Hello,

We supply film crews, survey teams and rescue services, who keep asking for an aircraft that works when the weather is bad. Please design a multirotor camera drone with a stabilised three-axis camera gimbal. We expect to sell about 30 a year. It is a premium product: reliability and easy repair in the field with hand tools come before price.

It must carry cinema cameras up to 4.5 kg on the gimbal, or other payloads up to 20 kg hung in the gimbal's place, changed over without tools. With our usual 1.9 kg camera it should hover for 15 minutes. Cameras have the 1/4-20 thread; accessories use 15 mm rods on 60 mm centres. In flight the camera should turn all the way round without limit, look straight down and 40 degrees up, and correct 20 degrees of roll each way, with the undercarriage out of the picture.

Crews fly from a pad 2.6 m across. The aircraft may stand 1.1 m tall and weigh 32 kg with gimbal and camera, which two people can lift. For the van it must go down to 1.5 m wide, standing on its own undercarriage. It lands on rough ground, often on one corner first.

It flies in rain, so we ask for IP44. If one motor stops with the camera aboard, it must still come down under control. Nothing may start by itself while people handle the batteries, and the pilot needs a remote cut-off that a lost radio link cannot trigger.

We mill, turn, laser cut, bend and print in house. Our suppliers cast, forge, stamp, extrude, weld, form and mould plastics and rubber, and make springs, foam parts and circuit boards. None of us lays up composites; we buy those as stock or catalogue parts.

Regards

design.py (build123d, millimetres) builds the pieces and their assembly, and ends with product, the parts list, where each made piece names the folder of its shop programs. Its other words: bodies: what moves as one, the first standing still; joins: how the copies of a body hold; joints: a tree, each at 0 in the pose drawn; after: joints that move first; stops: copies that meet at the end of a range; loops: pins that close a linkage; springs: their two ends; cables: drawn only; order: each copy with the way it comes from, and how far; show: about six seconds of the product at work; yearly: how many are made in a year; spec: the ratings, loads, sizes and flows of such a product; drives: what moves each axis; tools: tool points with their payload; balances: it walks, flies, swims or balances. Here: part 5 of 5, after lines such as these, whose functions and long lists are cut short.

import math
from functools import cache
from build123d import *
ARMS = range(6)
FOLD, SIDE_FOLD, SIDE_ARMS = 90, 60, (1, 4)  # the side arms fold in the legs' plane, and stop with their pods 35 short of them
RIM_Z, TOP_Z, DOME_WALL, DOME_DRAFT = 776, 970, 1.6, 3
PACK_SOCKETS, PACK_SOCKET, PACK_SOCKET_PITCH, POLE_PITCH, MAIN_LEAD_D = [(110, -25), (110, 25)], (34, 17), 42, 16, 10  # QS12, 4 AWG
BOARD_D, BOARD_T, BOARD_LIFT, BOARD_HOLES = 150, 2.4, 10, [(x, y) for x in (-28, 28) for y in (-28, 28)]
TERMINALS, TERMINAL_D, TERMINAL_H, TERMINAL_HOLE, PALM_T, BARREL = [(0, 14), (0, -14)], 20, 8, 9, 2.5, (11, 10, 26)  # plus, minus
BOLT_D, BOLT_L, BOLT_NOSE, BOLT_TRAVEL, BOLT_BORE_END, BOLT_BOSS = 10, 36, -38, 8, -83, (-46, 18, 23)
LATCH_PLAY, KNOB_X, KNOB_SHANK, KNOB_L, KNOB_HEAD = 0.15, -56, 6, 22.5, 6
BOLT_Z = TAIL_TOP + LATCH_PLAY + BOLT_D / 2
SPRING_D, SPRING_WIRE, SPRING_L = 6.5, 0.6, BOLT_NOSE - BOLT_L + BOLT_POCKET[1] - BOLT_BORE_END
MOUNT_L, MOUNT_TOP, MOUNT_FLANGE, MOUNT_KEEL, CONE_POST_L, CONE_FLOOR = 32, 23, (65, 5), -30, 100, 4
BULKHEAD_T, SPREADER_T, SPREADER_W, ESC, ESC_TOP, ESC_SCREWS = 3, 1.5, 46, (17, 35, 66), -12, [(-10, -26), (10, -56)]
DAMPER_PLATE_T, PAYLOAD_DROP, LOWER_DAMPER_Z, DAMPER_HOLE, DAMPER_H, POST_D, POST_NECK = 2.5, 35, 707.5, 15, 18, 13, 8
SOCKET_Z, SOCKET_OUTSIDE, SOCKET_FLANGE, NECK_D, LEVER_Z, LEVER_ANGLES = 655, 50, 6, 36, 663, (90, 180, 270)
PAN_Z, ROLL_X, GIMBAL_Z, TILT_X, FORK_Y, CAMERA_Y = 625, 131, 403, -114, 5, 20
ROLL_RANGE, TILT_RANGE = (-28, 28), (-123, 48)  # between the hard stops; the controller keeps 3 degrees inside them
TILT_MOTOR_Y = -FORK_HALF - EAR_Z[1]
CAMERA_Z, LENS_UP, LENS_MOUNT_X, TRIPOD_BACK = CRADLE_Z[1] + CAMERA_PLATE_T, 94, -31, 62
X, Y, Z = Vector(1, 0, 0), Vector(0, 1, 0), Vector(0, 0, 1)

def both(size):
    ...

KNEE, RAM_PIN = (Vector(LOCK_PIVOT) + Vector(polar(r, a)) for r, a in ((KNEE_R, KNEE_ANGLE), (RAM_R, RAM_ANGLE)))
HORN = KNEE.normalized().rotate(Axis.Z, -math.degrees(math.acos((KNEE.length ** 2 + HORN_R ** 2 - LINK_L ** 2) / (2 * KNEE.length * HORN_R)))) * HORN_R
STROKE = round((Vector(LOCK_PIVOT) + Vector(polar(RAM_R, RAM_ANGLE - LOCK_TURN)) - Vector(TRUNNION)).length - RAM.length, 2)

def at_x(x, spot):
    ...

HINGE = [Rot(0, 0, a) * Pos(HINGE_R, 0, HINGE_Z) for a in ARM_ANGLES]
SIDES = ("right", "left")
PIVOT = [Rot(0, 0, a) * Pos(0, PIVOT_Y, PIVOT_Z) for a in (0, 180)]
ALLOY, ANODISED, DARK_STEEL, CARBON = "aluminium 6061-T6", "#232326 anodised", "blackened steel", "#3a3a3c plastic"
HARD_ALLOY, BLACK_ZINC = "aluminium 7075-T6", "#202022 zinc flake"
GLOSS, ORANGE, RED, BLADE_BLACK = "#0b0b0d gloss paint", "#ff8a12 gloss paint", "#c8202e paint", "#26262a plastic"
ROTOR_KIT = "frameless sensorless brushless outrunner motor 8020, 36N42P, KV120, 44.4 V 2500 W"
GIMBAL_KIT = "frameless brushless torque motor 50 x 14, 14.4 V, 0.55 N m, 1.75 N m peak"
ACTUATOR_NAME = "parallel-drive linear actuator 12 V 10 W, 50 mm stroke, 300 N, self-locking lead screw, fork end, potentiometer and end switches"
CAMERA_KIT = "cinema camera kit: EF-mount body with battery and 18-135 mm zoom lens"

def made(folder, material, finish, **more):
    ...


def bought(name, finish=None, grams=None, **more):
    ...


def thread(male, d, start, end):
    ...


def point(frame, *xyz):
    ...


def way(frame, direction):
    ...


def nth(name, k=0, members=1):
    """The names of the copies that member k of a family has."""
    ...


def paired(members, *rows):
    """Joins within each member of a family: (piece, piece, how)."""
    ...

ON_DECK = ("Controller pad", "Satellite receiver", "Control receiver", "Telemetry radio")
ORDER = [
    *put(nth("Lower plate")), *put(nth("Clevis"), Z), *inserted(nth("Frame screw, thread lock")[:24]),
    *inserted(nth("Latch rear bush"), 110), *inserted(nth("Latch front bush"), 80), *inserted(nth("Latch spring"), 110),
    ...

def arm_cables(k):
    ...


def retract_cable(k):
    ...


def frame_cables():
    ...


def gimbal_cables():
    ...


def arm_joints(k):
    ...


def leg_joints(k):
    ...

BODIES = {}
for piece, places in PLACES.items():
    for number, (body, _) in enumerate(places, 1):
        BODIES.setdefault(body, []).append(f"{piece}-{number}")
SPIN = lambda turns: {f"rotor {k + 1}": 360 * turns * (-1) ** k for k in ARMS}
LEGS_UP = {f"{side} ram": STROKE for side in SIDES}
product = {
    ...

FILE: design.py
    # Screws in metal threads, posts, latch knobs and the mount's plunger are set with thread lock; the dome screws, the legs' pinch screws
    # and the rod levers have a nylon patch. Only what is set by hand to balance or steady the gimbal is left free.
    # The encoder magnets are magnetised across their diameter, which their catalogue name doesn't say
    "pieces": {
        "Lower plate": made("lower_plate", ALLOY, ANODISED),
        "Upper plate": made("upper_plate", ALLOY, ANODISED),
        "Frame screw, thread lock": bought("ISO7380 M4x10", BLACK_ZINC),
        "Leg web": made("leg_web", ALLOY, ANODISED),
        "Hatch gasket": made("hatch_gasket", "foam", "black foam"),
        "Water barrier": made("water_barrier", "PETG", "dark grey plastic"),
        "Barrier gasket": made("barrier_gasket", "foam", "black foam"),
        "Arm boot": bought("split EPDM cable seal for a 19 hole in 3, three cores", "black rubber", 3, material="rubber EPDM"),
        "Harness grommet": bought("split EPDM cable seal for a 19 hole in 2, one cable", "black rubber", 3, material="rubber EPDM"),
        "Vent membrane": bought("self-adhesive membrane vent on a polyester ring, 19 mm", "white plastic", 0.2, material="PET"),
        "Static vent": made("static_vent", "PA12", "black plastic"),
        "Arming button": bought("sealed momentary push button switch M8, normally open, IP67, 24 V 1 A", "stainless steel", 3,
                                threads=[{"male": True, "d": 8, "pitch": 0.75, "from": [0, 0, 0], "to": [0, 0, -11]}]),
        "Reset button": bought("sealed momentary push button switch M8, normally open, IP67, 24 V 1 A, red", RED, 3, material="stainless steel 303",
                               threads=[{"male": True, "d": 8, "pitch": 0.75, "from": [0, 0, 0], "to": [0, 0, -11]}]),
        "Button seal": bought("EPDM sealing washer 8 x 12 x 1", "black rubber", 0.1, material="rubber EPDM"),
        "Button nut": bought("ISO4035 M8x0.75"),
        "Board standoff": bought("aluminium hexagon standoff M3 x 10, female both ends", ANODISED, 1, material="aluminium 6061-T6",
                                 threads=[thread(False, 3, (0, 0, 0), (0, 0, 10))]),
        "Board screw": bought("ISO7380 M3x6", BLACK_ZINC),
        "Power board": made("power_board", "FR4", "green"),
        "Arm socket": bought("XT60 board socket, 60 A", "yellow plastic", 4, material="PA6"),
        "Arm plug": bought("XT60 cable plug, 60 A", "yellow plastic", 4, material="PA6"),
        "Avionics regulator": bought("step-down regulator 60 V in, 5.2 V 5 A out", "blue plastic", 28),
        "Retract driver": bought("two-channel actuator driver with regulator, 60 V in, 12 V 3 A out", "grey plastic", 32),
        "Main terminal": bought("solder-in brass screw terminal M6, 350 A", "brass", 20, material="brass C360",
                                threads=[thread(False, 6, (0, 0, TERMINAL_H), (0, 0, -BOARD_T))]),
        "Terminal guard": made("terminal_guard", "PA12", "black plastic"),
        "Bus capacitor": bought("radial electrolytic capacitor 680 uF 63 V, 16 x 25", "dark blue plastic", 8),
        "Main cable lug": bought("tinned copper cable lug 25 mm2, M6, barrel in heat-shrink", "steel", 10, material="copper"),
        "Terminal screw": bought("ISO4762 M6x10", "stainless steel"),
        "Main switch": bought("bistable solid-state battery switch 60 V 250 A, 400 A peak, with precharge, a short-circuit fuse delayed 20 ms, arm, "
                              "safe and servo-pulse cut-off inputs, and a fused 5 A output that stays on", "aluminium", 70),
        "Pack socket": bought("QS12 anti-spark panel socket, 250 A, 380 A peak", "black plastic", 32, material="PA6",
                              threads=[thread(False, 3, (0, y, 0), (0, y, 5)) for y in both(PACK_SOCKET_PITCH)]),
        "Pack socket screw": bought("ISO7380 M3x6", BLACK_ZINC),
        "Pack plug": bought("QS12 cable plug, 250 A, 380 A peak", "black plastic", 26, material="PA6"),
        "Tray spacer": bought("aluminium hexagon standoff M4 x 4, female both ends", ANODISED, 0.5, material="aluminium 6061-T6",
                              threads=[thread(False, 4, (0, 0, 0), (0, 0, 4))]),
        "Battery tray": made("battery_tray", "aluminium 5052-H32", ANODISED),
        "Tray screw": bought("ISO7380 M4x16", BLACK_ZINC),
        "Deck post": bought("aluminium hexagon standoff M4 x 80, female both ends", ANODISED, 7, material="aluminium 6061-T6",
                            threads=[thread(False, 4, (0, 0, 0), (0, 0, 80))]),
        "Pack pad": bought("self-adhesive foam pad 186 x 74 x 1.5", "black foam", 3, material="foam"),
        "Battery pack": bought("lithium-polymer battery pack 6S 22.2 V 16 Ah 355 Wh 25C, with protection and thermistor", "dark blue plastic", 1990),
        "Pack strap": bought("rubberised hook-and-loop cinch strap 20 x 450, with buckle", "red fabric", 12, material="fabric"),
        "Avionics deck": made("avionics_deck", ALLOY, ANODISED),
        "Deck screw, thread lock": bought("ISO7380 M4x10", BLACK_ZINC),
        "Controller pad": bought("self-adhesive damping foam pad", "grey foam", 3, material="foam"),
        "Flight controller": bought("flight controller with IMU and barometer, 5 V 3 W", "dark grey plastic", 75),
        "Satellite receiver": bought("GNSS receiver with antenna and compass, 5 V 0.5 W", "white plastic", 45),
        "Control receiver": bought("2.4 GHz radio control receiver with a servo output for the cut-off, 5 V 0.5 W", "black plastic", 16),
        "Telemetry radio": bought("920 MHz telemetry radio, 5 V 1 W", "black plastic", 22),
        "Dome": made("dome", "ASA", GLOSS),
        "Collar": made("collar", "PA12", ORANGE),
        "Dome foot": made("dome_foot", "PA12", "black plastic"),
        "Dome gasket": made("dome_gasket", "foam", "black foam"),
        "Rain skirt": made("rain_skirt", "PETG", "black plastic"),
        "Skirt gasket": made("skirt_gasket", "foam", "black foam"),
        "Dome insert": bought("INSERT M4x8"),
        "Dome screw": bought("knurled thumb screw M4 x 10, nylon patch", BLACK_ZINC, 6, material="free-cutting steel 11SMnPb30",
                             threads=[thread(True, 4, (0, 0, 0), (0, 0, -10))]),
        "Clevis": made("clevis", ALLOY, ANODISED),
        "Fold stop": made("fold_stop", ALLOY, ANODISED),
        "Fold stop screw, thread lock": bought("ISO7380 M4x12", BLACK_ZINC),
        "Hinge pin": made("hinge_pin", "stainless steel 303", "stainless steel"),
        "Hinge clip": bought("DIN6799 6", "stainless steel"),
        "Latch front bush": bought("polymer bush 10 x 12 x 6", "grey plastic", 0.3, material="acetal (POM)"),
        "Latch rear bush": bought("polymer bush 10 x 12 x 15", "grey plastic", 0.7, material="acetal (POM)"),
        "Latch spring": made("latch_spring", "stainless steel 304", "stainless steel"),
        "Latch bolt": made("latch_bolt", "stainless steel 303", "stainless steel",
                           threads=[thread(False, 4, (BOLT_D / 2 - 1.5, 0, KNOB_X - BOLT_NOSE), (-BOLT_D / 2, 0, KNOB_X - BOLT_NOSE))]),
        "Latch knob": made("latch_knob", HARD_ALLOY, ANODISED, threads=[thread(True, 4, (0, 0, -1.3), (0, 0, -7))]),
        "Arm lug": made("arm_lug", HARD_ALLOY, ANODISED),
        "Hinge bush": bought("flanged polymer bush 8 x 10 x 12", "grey plastic", 1, material="acetal (POM)"),
        "Lug bush": bought("split EPDM cable seal for a 19 hole in 3, three cores", "black rubber", 3, material="rubber EPDM"),
        "Spar pin": bought("ISO2338 3x6", "stainless steel"),
        "Spar": bought("roll-wrapped carbon fibre tube 40 x 38 x 595, cut and notched", CARBON, 113, material="carbon fibre"),
        "Root former": made("root_former", "foam", "black foam"),
        "Outer former": made("outer_former", "foam", "black foam"),
        "Arm shell": made("arm_shell", "PA6", GLOSS),
        "Pod cone": made("pod_cone", "PA12", ORANGE),
        "Cone post": bought("aluminium hexagon standoff M3 x 100, male and female", ANODISED, 7, material="aluminium 6061-T6",
                            threads=[thread(False, 3, (0, 0, 0), (0, 0, 9)), thread(True, 3, (0, 0, CONE_POST_L), (0, 0, CONE_POST_L + 6))]),
        "Cone screw, thread lock": bought("ISO7380 M3x10", BLACK_ZINC),
        "Pod panel": made("pod_panel", "PA12", GLOSS),
        "Nut strip": made("nut_strip", "PA12", "black plastic"),
        "Panel screw": bought("TAPPING 2.2x9.5", BLACK_ZINC),
        "Motor mount": made("motor_mount", ALLOY, ANODISED),
        "Bulkhead": made("bulkhead", ALLOY, ANODISED),
        "Air guide": made("air_guide", "PA12", "black plastic"),
        "Motor screw, thread lock": bought("ISO4762 M4x14", BLACK_ZINC),
        "Heat spreader": made("heat_spreader", ALLOY, "aluminium"),
        "Baffle seal": made("baffle_seal", "foam", "black foam"),
        "Spreader screw": bought("ISO7380 M3x8", BLACK_ZINC),
        "Speed controller": bought("sensorless brushless speed controller 12S 80 A, potted", "dark red plastic", 105,
                                   threads=[thread(False, 3, (0, y, z), (8, y, z)) for y, z in ESC_SCREWS]),
        "Controller screw, thread lock": bought("ISO7380 M3x8", BLACK_ZINC),
        "Phase socket": bought("sealed round socket, three poles, 60 A, IP67", "black plastic", 5, material="PA6"),
        "Phase plug": bought("sealed round cable plug, three poles, 60 A, IP67", "black plastic", 5, material="PA6"),
        "Supply socket": bought("sealed round socket, two poles 60 A and two for signals, IP67", "black plastic", 5, material="PA6"),
        "Supply plug": bought("sealed round cable plug, two poles 60 A and two for signals, IP67", "black plastic", 5, material="PA6"),
        "Motor base": made("motor_base", ALLOY, ANODISED),
        "Phase bush": bought("rubber lead bush 9 x 6", "black rubber", 0.15, material="rubber EPDM"),
        "Rotor stator": bought(ROTOR_KIT, "copper", 350),
        "Motor bearing outer ring": bought("BEARING 6901"),
        "Bearing spacer": made("bearing_spacer", ALLOY, "aluminium"),
        "Motor bearing inner ring": bought("BEARING 6901"),
        "Magnet ring": bought(ROTOR_KIT, DARK_STEEL, 140),
        "Motor bell": made("motor_bell", ALLOY, ANODISED),
        "Motor shaft": made("motor_shaft", "stainless steel 303", "stainless steel"),
        "Shaft circlip": bought("DIN6799 9", "stainless steel"),
        "Spinner backplate": made("spinner_backplate", ALLOY, ANODISED),
        "Propeller CCW": bought("carbon propeller 27 x 8.8 inch, CCW", BLADE_BLACK, 90, material="carbon fibre"),
        "Propeller CW": bought("carbon propeller 27 x 8.8 inch, CW", BLADE_BLACK, 90, material="carbon fibre"),
        "Hub washer": made("hub_washer", ALLOY, ANODISED),
        "Hub screw, thread lock": bought("ISO4762 M4x25", BLACK_ZINC),
        "Spinner": made("spinner", "PA12", ORANGE),
        "Spinner screw, thread lock": bought("ISO4762 M2.5x8", BLACK_ZINC),
        "Retract hanger": made("retract_hanger", ALLOY, ANODISED),
        "Hanger screw, thread lock": bought("ISO4762 M4x16", BLACK_ZINC),
        "Retract lead bush": bought("split rubber lead bush 10 x 5, bore 3", "black rubber", 0.5, material="rubber EPDM"),
        "Retract cheek": made("retract_cheek", ALLOY, "#45454a anodised"),
        "Cheek screw, thread lock": bought("ISO7380 M4x12", BLACK_ZINC),
        "Cheek dowel": bought("ISO2338 5x10", "stainless steel"),
        "Leg pivot pin": made("leg_pivot_pin", "stainless steel 303", "stainless steel"),
        "Leg pivot clip": bought("DIN6799 4", "stainless steel"),
        "Retract actuator case": bought(ACTUATOR_NAME, "black plastic", 77),
        "Actuator spacer": bought("nylon spacer 10 x 6.2 x 10", "black plastic", 0.6, material="PA6"),
        "Retract actuator rod": bought(ACTUATOR_NAME, DARK_STEEL, 18),
        "Leg socket": made("leg_socket", ALLOY, ANODISED),
        "Leg key": bought("ISO2338 4x30", "stainless steel"),
        "Lock lever": made("lock_lever", ALLOY, ANODISED),
        "Lock link": made("lock_link", ALLOY, ANODISED),
        "Crank pin": made("crank_pin", "stainless steel 303", "stainless steel"),
        "Crank clip": bought("DIN6799 4", "stainless steel"),
        "Leg pinch screw": bought("ISO7380 M4x30", BLACK_ZINC),
        "Leg tube": bought("woven carbon fibre tube 25 x 21 x 651, cut and notched", CARBON, 145, material="carbon fibre"),
        "Skid tee": made("skid_tee", ALLOY, ANODISED),
        "Tee ring": made("tee_ring", ALLOY, ANODISED),
        "Tee screw, thread lock": bought("ISO4762 M3x14", BLACK_ZINC),
        "Skid tube": bought("woven carbon fibre tube 20 x 18 x 500", CARBON, 46, material="carbon fibre"),
        "Front sleeve": made("skid_sleeve", "foam", "#0a62d0 foam"),
        "Rear sleeve": made("skid_sleeve", "foam", "#f5264a foam"),
        "Skid cap": bought("domed rubber tube plug 18", "black rubber", 7, material="rubber EPDM"),
        "Payload standoff": bought("aluminium hexagon standoff M4 x 35, female both ends", ANODISED, 4, material="aluminium 6061-T6",
                                   threads=[thread(False, 4, (0, 0, 0), (0, 0, 35))]),
        "Payload screw, thread lock": bought("ISO7380 M4x12", BLACK_ZINC),
        "Upper damper plate": made("upper_damper_plate", ALLOY, ANODISED),
        "Lower damper plate": made("lower_damper_plate", ALLOY, ANODISED),
        "Isolator": bought("half of a two-piece silicone rubber mount 24 x 9, bore 8, 30 Shore A, 34 N/mm", "black rubber", 4, material="silicone"),
        "Damper post": made("damper_post", ALLOY, "#45454a anodised"),
        "Rebound washer": bought("aluminium washer 18 x 8.4 x 1", ANODISED, 0.5, material="aluminium 6061-T6"),
        "Damper washer": bought("aluminium snubbing washer 20 x 4.5 x 3", ANODISED, 2, material="aluminium 6061-T6"),
        "Damper screw, thread lock": bought("ISO7380 M4x10", BLACK_ZINC),
        "Mount socket": made("mount_socket", ALLOY, ANODISED),
        "Mount screw, thread lock": bought("ISO7380 M4x10", BLACK_ZINC),
        "Mount lever": bought("thumb lever screw M4 x 10", RED, 4, material="aluminium 6061-T6", threads=[thread(True, 4, (0, 0, 0), (0, 0, -10))]),
        "Mount neck": made("mount_neck", ALLOY, ANODISED),
        "Bayonet pin": bought("ISO2338 4x10", "stainless steel"),
        "Mount plunger": bought("spring index plunger M6, pin 4", DARK_STEEL, 7, material="stainless steel 303",
                                threads=[thread(True, 6, (0, 0, 0), (0, 0, -6.5))]),
        "Gimbal motor housing": made("gimbal_motor_housing", ALLOY, ANODISED),
        "Gimbal stator": bought(GIMBAL_KIT, "copper", 105),
        "Gimbal bearing outer ring": bought("BEARING 6902"),
        "End shield": made("end_shield", ALLOY, "aluminium"),
        "Shield bush": bought("rubber lead bush 5 x 10", "black rubber", 0.15, material="rubber EPDM"),
        "Encoder spacer": bought("nylon spacer 5 x 2.7 x 3", "white plastic", 0.1, material="PA6"),
        "Encoder board": made("encoder_board", "FR4", "green"),
        "Encoder screw": bought("ISO7380 M2.5x10", BLACK_ZINC),
        "Gimbal phase plug": bought("MR30 three-way plug and socket, 15 A", "yellow plastic", 3, material="PA6"),
        "Gimbal motor cap": made("gimbal_motor_cap", ALLOY, "#45454a anodised"),
        "Cap bush": bought("split rubber lead bush 5.6 x 4, bore 4", "black rubber", 0.08, material="rubber EPDM"),
        "Cap screw": bought("ISO4026 M3x5", BLACK_ZINC),
        "Ear screw, thread lock": bought("ISO4762 M4x20", BLACK_ZINC),
        "Gimbal shaft": made("gimbal_shaft", HARD_ALLOY, ANODISED),
        "Gimbal rotor": bought(GIMBAL_KIT, "steel", 35),
        "Gimbal bearing inner ring": bought("BEARING 6902"),
        "Encoder magnet": bought("MAGNET 6x3"),
        "Shaft set screw, thread lock": bought("ISO4026 M4x5", BLACK_ZINC),
        "Shaft end washer": bought("large washer 15 x 5.3 x 1.2", "stainless steel", 1.5, material="stainless steel 304"),
        "Shaft end screw, thread lock": bought("ISO4762 M5x12", BLACK_ZINC),
        "Stop pin": bought("ISO2338 5x10", "stainless steel"),
        "Pan collar": made("pan_collar", "PA12", "black plastic"),
        "Pan arm": made("pan_arm", ALLOY, ANODISED),
        "Pan arm stop": bought("ISO7380 M3x6", BLACK_ZINC),
        "Gimbal upright": made("gimbal_upright", ALLOY, ANODISED),
        "Upright bush": bought("split rubber lead bush 12 x 14", "black rubber", 0.6, material="rubber EPDM"),
        "Pan lead bush": bought("split rubber lead bush 10 x 3, bore 4", "black rubber", 0.3, material="rubber EPDM"),
        "Upright lever": bought("thumb lever screw M4 x 6", RED, 4, material="aluminium 6061-T6", threads=[thread(True, 4, (0, 0, 0), (0, 0, -6))]),
        "Gimbal controller": bought("three-axis gimbal controller with motor drivers and radio, 14.4 V 5 A", "dark green plastic", 40),
        "Port cover": bought("rubber port cover 32 x 11", "black rubber", 0.9, material="rubber EPDM"),
        "Gimbal antenna": bought("2.4 GHz stub antenna", "black plastic", 3),
        "Battery contacts": bought("two-pole battery contact block with sprung blades, 15 A", "black plastic", 5, material="PA6"),
        "Battery holder": made("battery_holder", "PA12", "black plastic"),
        "Holder screw": bought("ISO7380 M3x8", BLACK_ZINC),
        "Gimbal battery": bought("gimbal battery 4S 14.4 V 3.4 Ah, with protection and thermistor", "black plastic", 330),
        "Fork beam": made("fork_beam", ALLOY, ANODISED),
        "Motor fork arm": made("motor_fork_arm", ALLOY, ANODISED),
        "Idler fork arm": made("idler_fork_arm", ALLOY, ANODISED),
        "Fork dowel": bought("ISO2338 3x10", "stainless steel"),
        "Fork screw, thread lock": bought("ISO4762 M5x16", BLACK_ZINC),
        "Idler bearing outer ring": bought("BEARING 688"),
        "Idler cap": made("idler_cap", ALLOY, ANODISED),
        "Idler bearing inner ring": bought("BEARING 688"),
        "Idler pin": made("idler_pin", HARD_ALLOY, ANODISED),
        "Idler washer": bought("ISO7089 M4"),
        "Idler screw": bought("ISO7380 M4x8", BLACK_ZINC),
        "Idler set screw": bought("ISO4026 M4x5", BLACK_ZINC),
        "Column head": made("column_head", ALLOY, ANODISED),
        "Column": bought("graduated carbon fibre tube 18 x 15 x 112", CARBON, 14, material="carbon fibre"),
        "Column cap": bought("flanged tube plug 15", "black plastic", 3, material="PA6"),
        "Column clamp": made("column_clamp", ALLOY, ANODISED),
        "Cam lever": bought("cam lever M4 x 16", RED, 8, material="aluminium 6061-T6", threads=[thread(True, 4, (0, 0, 0), (0, 0, -16))]),
        "Cradle rail": bought("graduated carbon fibre tube 14 x 10 x 208", CARBON, 24, material="carbon fibre"),
        "Cradle": made("cradle", ALLOY, ANODISED),
        "Cradle lever": bought("thumb lever screw M4 x 17", RED, 4, material="aluminium 6061-T6", threads=[thread(True, 4, (0, 0, 0), (0, 0, -17))]),
        "Cradle screw": bought("ISO4762 M4x12", BLACK_ZINC),
        "Cradle nut": bought("ISO4032 M4", BLACK_ZINC),
        "Video link": bought("5.7 GHz video link with HDMI input and antenna, 14.4 V 7 W", "#232326 anodised", 75),
        "Camera sensor unit": bought("gimbal IMU unit, 5 V 0.2 W", "black plastic", 18),
        "Camera plate": made("camera_plate", ALLOY, ANODISED),
        "Rod lever": bought("thumb lever screw M4 x 6, nylon patch", RED, 4, material="aluminium 6061-T6",
                            threads=[thread(True, 4, (0, 0, 0), (0, 0, -6))]),
        "Camera screw": bought("camera screw 1/4-20 x 9.5", "stainless steel", 6, material="stainless steel 304",
                               threads=[{"male": True, "d": 6.35, "pitch": 1.27, "from": [0, 0, 0], "to": [0, 0, -9.5]}]),
        "Camera": bought(CAMERA_KIT, "black plastic", 1250,
                         threads=[{"male": False, "d": 6.35, "pitch": 1.27, "from": [TRIPOD_BACK, 0, 0], "to": [TRIPOD_BACK, 0, 7]}]),
        "Lens": bought(CAMERA_KIT, "black plastic", 450),
        "Lens glass": bought(CAMERA_KIT, "#46524a glass", 30, material="glass"),
    },
    "bodies": BODIES,
    "joins": [
        *paired(1, ("Arm boot", "Water barrier", "snap"), ("Harness grommet", "Upper plate", "snap"),
                ("Pack pad", "Battery tray", "glue"), ("Hatch gasket", "Upper plate", "glue"), ("Retract lead bush", "Lower plate", "press"),
                ("Upright bush", "Gimbal upright", "press"), ("Pan lead bush", "Gimbal upright", "press"),
                ("Arm socket", "Power board", "solder"), ("Main terminal", "Power board", "solder"), ("Bus capacitor", "Power board", "solder"),
                ("Terminal guard", "Power board", "glue"), ("Static vent", "Upper plate", "glue"),
                # Sprung contacts hold the plugs and a hand pulls them
                ("Arm plug", "Arm socket", "press"), ("Pack plug", "Pack socket", "press"),
                # These five are only bedded in sealant; screws hold them, and thread lock seals the threads
                *[(piece, "Lower plate", "glue") for piece in ("Payload standoff", "Board standoff", "Leg web")],
                *[(piece, "Upper plate", "glue") for piece in ("Tray spacer", "Pack socket")],
                # Bought units stand on adhesive tape
                *[(unit, "Lower plate", "glue") for unit in ("Avionics regulator", "Retract driver")], ("Main switch", "Upper plate", "glue"),
                *[(unit, "Avionics deck", "glue") for unit in ON_DECK], ("Flight controller", "Controller pad", "glue"),
                ("Collar", "Dome", "glue"), ("Dome foot", "Dome", "glue"), ("Dome gasket", "Dome foot", "glue"),
                ("Rain skirt", "Dome", "glue"), ("Skirt gasket", "Upper plate", "glue"), ("Bayonet pin", "Mount socket", "press"),
                ("Dome insert", "Dome foot", "press"),  # knurled, and pressed in hot
                ("Gimbal controller", "Gimbal upright", "glue"), ("Gimbal battery", "Battery holder", "snap"),
                ("Port cover", "Gimbal upright", "press"), ("Gimbal antenna", "Gimbal upright", "glue"), ("Battery contacts", "Battery holder", "glue"),
                ("Camera sensor unit", "Cradle", "glue"), ("Video link", "Cradle", "glue"), ("Fork dowel", "Fork beam", "press"),
                ("Column", "Column head", "glue"), ("Column cap", "Column", "glue"),
                ("Column clamp", "Column", "clamp"),
                ("Idler bearing outer ring", "Idler fork arm", "press"), ("Idler bearing inner ring", "Idler pin", "press"),
                ("Idler cap", "Idler fork arm", "glue")),
        *[[rail, clamp, "glue"] for rail in nth("Cradle rail") for clamp in nth("Column clamp")], ["Pan collar-1", "Gimbal motor housing-1", "glue"],
        ["Vent membrane-1", "Upper plate-1", "glue"], ["Vent membrane-2", "Lower plate-1", "glue"],
        ["Stop pin-1", "Fork beam-1", "press"], ["Stop pin-2", "Column head-1", "press"],
        *paired(2, ("Pack strap", "Battery pack", "tie"),  # a hook-and-loop strap, which also runs through the tray's slots
                ("Cheek dowel", "Retract hanger", "press"), ("Leg pivot clip", "Leg pivot pin", "snap"), ("Crank clip", "Crank pin", "snap"),
                ("Leg key", "Leg socket", "press"), ("Tee ring", "Skid tee", "clamp"), ("Skid tee", "Leg tube", "clamp"),
                ("Skid tube", "Skid tee", "glue"),
                ("Front sleeve", "Skid tube", "press"), ("Rear sleeve", "Skid tube", "press"), ("Skid cap", "Skid tube", "press")),
        *paired(3, ("Gimbal stator", "Gimbal motor housing", "glue"), ("Gimbal rotor", "Gimbal shaft", "glue"),
                ("Encoder magnet", "Gimbal shaft", "glue"), ("Gimbal bearing inner ring", "Gimbal shaft", "press"),
                ("Shield bush", "End shield", "press"), ("Cap bush", "Gimbal motor cap", "press"), ("Gimbal phase plug", "Encoder board", "glue")),
        *[[ring_, seat, "press"] for k in range(3) for ring_,
          seat in zip(nth("Gimbal bearing outer ring", k, 3), (f"Gimbal motor housing-{k + 1}", f"End shield-{k + 1}"))],
        *paired(6, ("Hinge clip", "Hinge pin", "snap"), ("Shaft circlip", "Motor shaft", "snap"), ("Hinge bush", "Arm lug", "press"),
                ("Lug bush", "Arm lug", "snap"), ("Phase bush", "Motor base", "press"),
                ("Latch front bush", "Clevis", "press"), ("Latch rear bush", "Clevis", "press"),
                ("Spar", "Arm lug", "glue"), ("Spar", "Motor mount", "glue"), ("Root former", "Spar", "glue"), ("Outer former", "Spar", "glue"),
                ("Root former", "Arm shell", "press"), ("Outer former", "Arm shell", "press"),  # the foam is squeezed by the taper
                ("Bulkhead", "Arm shell", "glue"), ("Nut strip", "Arm shell", "glue"), ("Air guide", "Arm shell", "glue"),
                ("Baffle seal", "Arm shell", "glue"),
                ("Phase socket", "Speed controller", "glue"), ("Phase plug", "Phase socket", "press"),  # the sockets are potted on
                ("Supply socket", "Speed controller", "glue"), ("Supply plug", "Supply socket", "press"),
                ("Rotor stator", "Motor base", "glue"), ("Motor bearing outer ring", "Motor base", "press"),
                ("Motor bearing inner ring", "Motor shaft", "press"),
                ("Motor shaft", "Motor bell", "press"), ("Magnet ring", "Motor bell", "glue")),
        *[[pin, f"{seat}-{k + 1}", "press"] for k in ARMS for pin, seat in zip(nth("Spar pin", k, 6), ("Arm lug", "Motor mount"))],
    ],
    "joints": [
        *[joint for k in ARMS for joint in arm_joints(k)], *leg_joints(0), *leg_joints(1),
        {"name": "gimbal pan", "type": "hinge", "on": "frame", "moves": "pan", "at": [0, 0, PAN_Z], "axis": [0, 0, 1], "after": LEGS_UP},
        {"name": "gimbal roll", "type": "hinge", "on": "pan", "moves": "roll", "at": [ROLL_X, 0, GIMBAL_Z], "axis": [1, 0, 0], "range": list(ROLL_RANGE)},
        {"name": "gimbal tilt", "type": "hinge", "on": "roll", "moves": "tilt", "at": [TILT_X, FORK_Y + TILT_MOTOR_Y, GIMBAL_Z], "axis": [0, 1, 0],
         "range": list(TILT_RANGE)},
    ],
    "loops": [{"between": [f"{side} {a}", f"{side} {b}"], "at": point(PIVOT[k], *at_x(0, pin)), "axis": way(PIVOT[k], X)}
              for k, side in enumerate(SIDES) for a, b, pin in (("ram", "lock", RAM_PIN), ("link", "leg", HORN))],
    "stops": [stop for k in ARMS for n in [k + 1] for stop in (
        {"joint": f"latch {n}", "at": 0, "between": [f"Latch knob-{n}", f"Clevis-{n}"]},
        {"joint": f"latch {n}", "at": BOLT_TRAVEL, "between": [f"Latch knob-{n}", f"Clevis-{n}"]},
        {"joint": f"arm fold {n}", "at": 0, "between": [f"Arm lug-{n}", f"Clevis-{n}"]},
        {"joint": f"arm fold {n}", "at": SIDE_FOLD, "between": [f"Arm lug-{n}", f"Fold stop-{SIDE_ARMS.index(k) + 1}"]} if k in SIDE_ARMS else
        {"joint": f"arm fold {n}", "at": FOLD, "between": [f"Arm lug-{n}", f"Clevis-{n}"]})]
    + [stop for k, side in enumerate(SIDES) for n in [k + 1] for stop in (
        {"joint": f"{side} leg release", "at": 0, "between": [f"Leg tube-{n}", f"Leg socket-{n}"]},
        *[{"joint": f"{side} ram", "at": end, "between": [f"Lock link-{2 * n}", f"Leg socket-{n}"]} for end in (0, STROKE)])]
    + [{"joint": f"gimbal {axis}", "at": end, "between": [f"Stop pin-{n}", f"Gimbal motor housing-{n + 1}"]}
       for n, axis, ends in ((1, "roll", ROLL_RANGE), (2, "tilt", TILT_RANGE)) for end in ends],

    "springs": [{"copy": f"Latch spring-{k + 1}", "from": ["frame", point(HINGE[k], BOLT_BORE_END, 0, BOLT_Z)],
                 "to": [f"latch {k + 1}", point(HINGE[k], BOLT_BORE_END + SPRING_L, 0, BOLT_Z)]} for k in ARMS],
    "drives": [
        # Each rotor gives about 105 N at its 4600 rpm, which it reaches on packs of 44.4 V with all six at full power
        *[{"joint": f"rotor {k + 1}", "by": [f"Rotor stator-{k + 1}", f"Magnet ring-{k + 1}"], "rated": 2.8, "peak": 4.8, "speed": 4600 * 6,
           "brake": False} for k in ARMS],
        *[{"joint": f"{side} ram", "by": [f"Retract actuator case-{k + 1}", f"Retract actuator rod-{k + 1}"], "rated": 300, "peak": 315,
           "speed": 5, "brake": True} for k, side in enumerate(SIDES)],
        *[{"joint": f"gimbal {axis}", "by": [f"Gimbal stator-{k + 1}", f"Gimbal rotor-{k + 1}"], "rated": 0.55, "peak": 1.75, "speed": speed,
           "brake": False} for k, (axis, speed) in enumerate((("pan", 200), ("roll", 30), ("tilt", 100)))],
    ],
    "tools": [{"on": "Mount socket-1", "at": [0, 0, LOWER_DAMPER_Z - SOCKET_FLANGE], "payload_kg": 20},
              {"on": "Camera-1", "at": [TILT_X, 0, GIMBAL_Z], "payload_kg": 4.5}],
    "balances": True,
    # Rails
    #   44.4 V, 141 A in loaded hover, 330 A peak: two 6S packs in series (400 A), 4 AWG leads and anti-spark plugs (380 A peak),
    #     the main switch (400 A peak), then two bolted terminals on the power board, which is laid out for 330 A.
    #   44.4 V, 23.5 A (55 A peak) to each rotor: an 80 A fuse on the board, XT60, a 10 AWG pair and a signal lead through boot, hinge and spar,
    #     and a sealed plug to the 80 A controller; three phases by another to the stator. The controllers report their current.
    #     A short in one arm clears that arm's fuse within 2 ms; the main switch waits 20 ms, so the other five rotors run on.
    #   44.4 V, 1 A, taken off ahead of the main switch, so that neither the stop nor a trip takes the avionics down: two fuses on the board.
    #   5.2 V, 1 A: two regulators, each able to carry it all, through diodes on the power board and up the harness, on cores of their own
    #     to the control receiver and to the flight controller, which feeds satellite receiver and telemetry.
    #   12 V, 3 A: the retract driver, fused behind the main switch; one lead with motor and potentiometer cores to each actuator.
    #     Only the flight controller orders the legs up, and only in flight; without its pulses the driver lowers them.
    #   14.4 V, 5 A: the gimbal's own battery by its contact block to the controller; one 4 mm lead to each motor, with three 22 AWG phases
    #     to an MR30 plug and four cores to the encoder's; one lead to the cradle for the IMU, the camera's remote socket and the video link,
    #     which takes the video by HDMI. No lead crosses the pan bearing: the gimbal takes its commands by radio; the camera has its own battery.
    # Stop: the main switch wakes up off and keeps its state. The arming button sets it; the reset button, or half a second of
    #   cut-off pulses from the control receiver, resets it, which cuts rotors and legs. An open lead, a lost link or a restart of receiver or
    #   flight controller changes nothing, so the autopilot's fail-safe has power to land. Reset is pressed before packs and dome are handled; that the rotors then stay dead is to be tested.
    "cables": [*[line for k in ARMS for line in arm_cables(k)], retract_cable(0), retract_cable(1), *frame_cables(), *gimbal_cables()],
    "order": ORDER,
    "show": [
        {"move": SPIN(2), "seconds": 1},
        {"move": {**SPIN(6), **LEGS_UP}, "seconds": 1.5, "steady": True},
        {"move": {**SPIN(9), "gimbal pan": 120, "gimbal tilt": -60}, "seconds": 1.2, "steady": True},
        {"move": {**SPIN(12), "gimbal pan": -40, "gimbal roll": 20, "gimbal tilt": 30}, "seconds": 1.2, "steady": True},
        {"move": {**SPIN(14), "gimbal pan": 0, "gimbal roll": 0, "gimbal tilt": 0}, "seconds": 0.8, "steady": True},
        {"move": {**SPIN(16), **dict.fromkeys(LEGS_UP, 0)}, "seconds": 1},
    ],
    # The mass budget: 18.8 kg ready to fly, 2.8 kg of gimbal and 1.9 kg of camera. Watts and hours are those of a hover at that mass;
    # at the estimated 28 kg they are 3.3 kW and 11 minutes. The rpm is that of a hover with the full payload.
    "spec": {"grams": 23500, "size": [None, None, TOP_Z], "volts": 44.4, "watts": 2500, "run_hours": 0.25, "ip": 44, "use": "aircraft, outdoor",
             "rpm": 3750,
             "loads": [{"on": "Mount socket-1", "newtons": 200, "way": [0, 0, -1]}]},
}
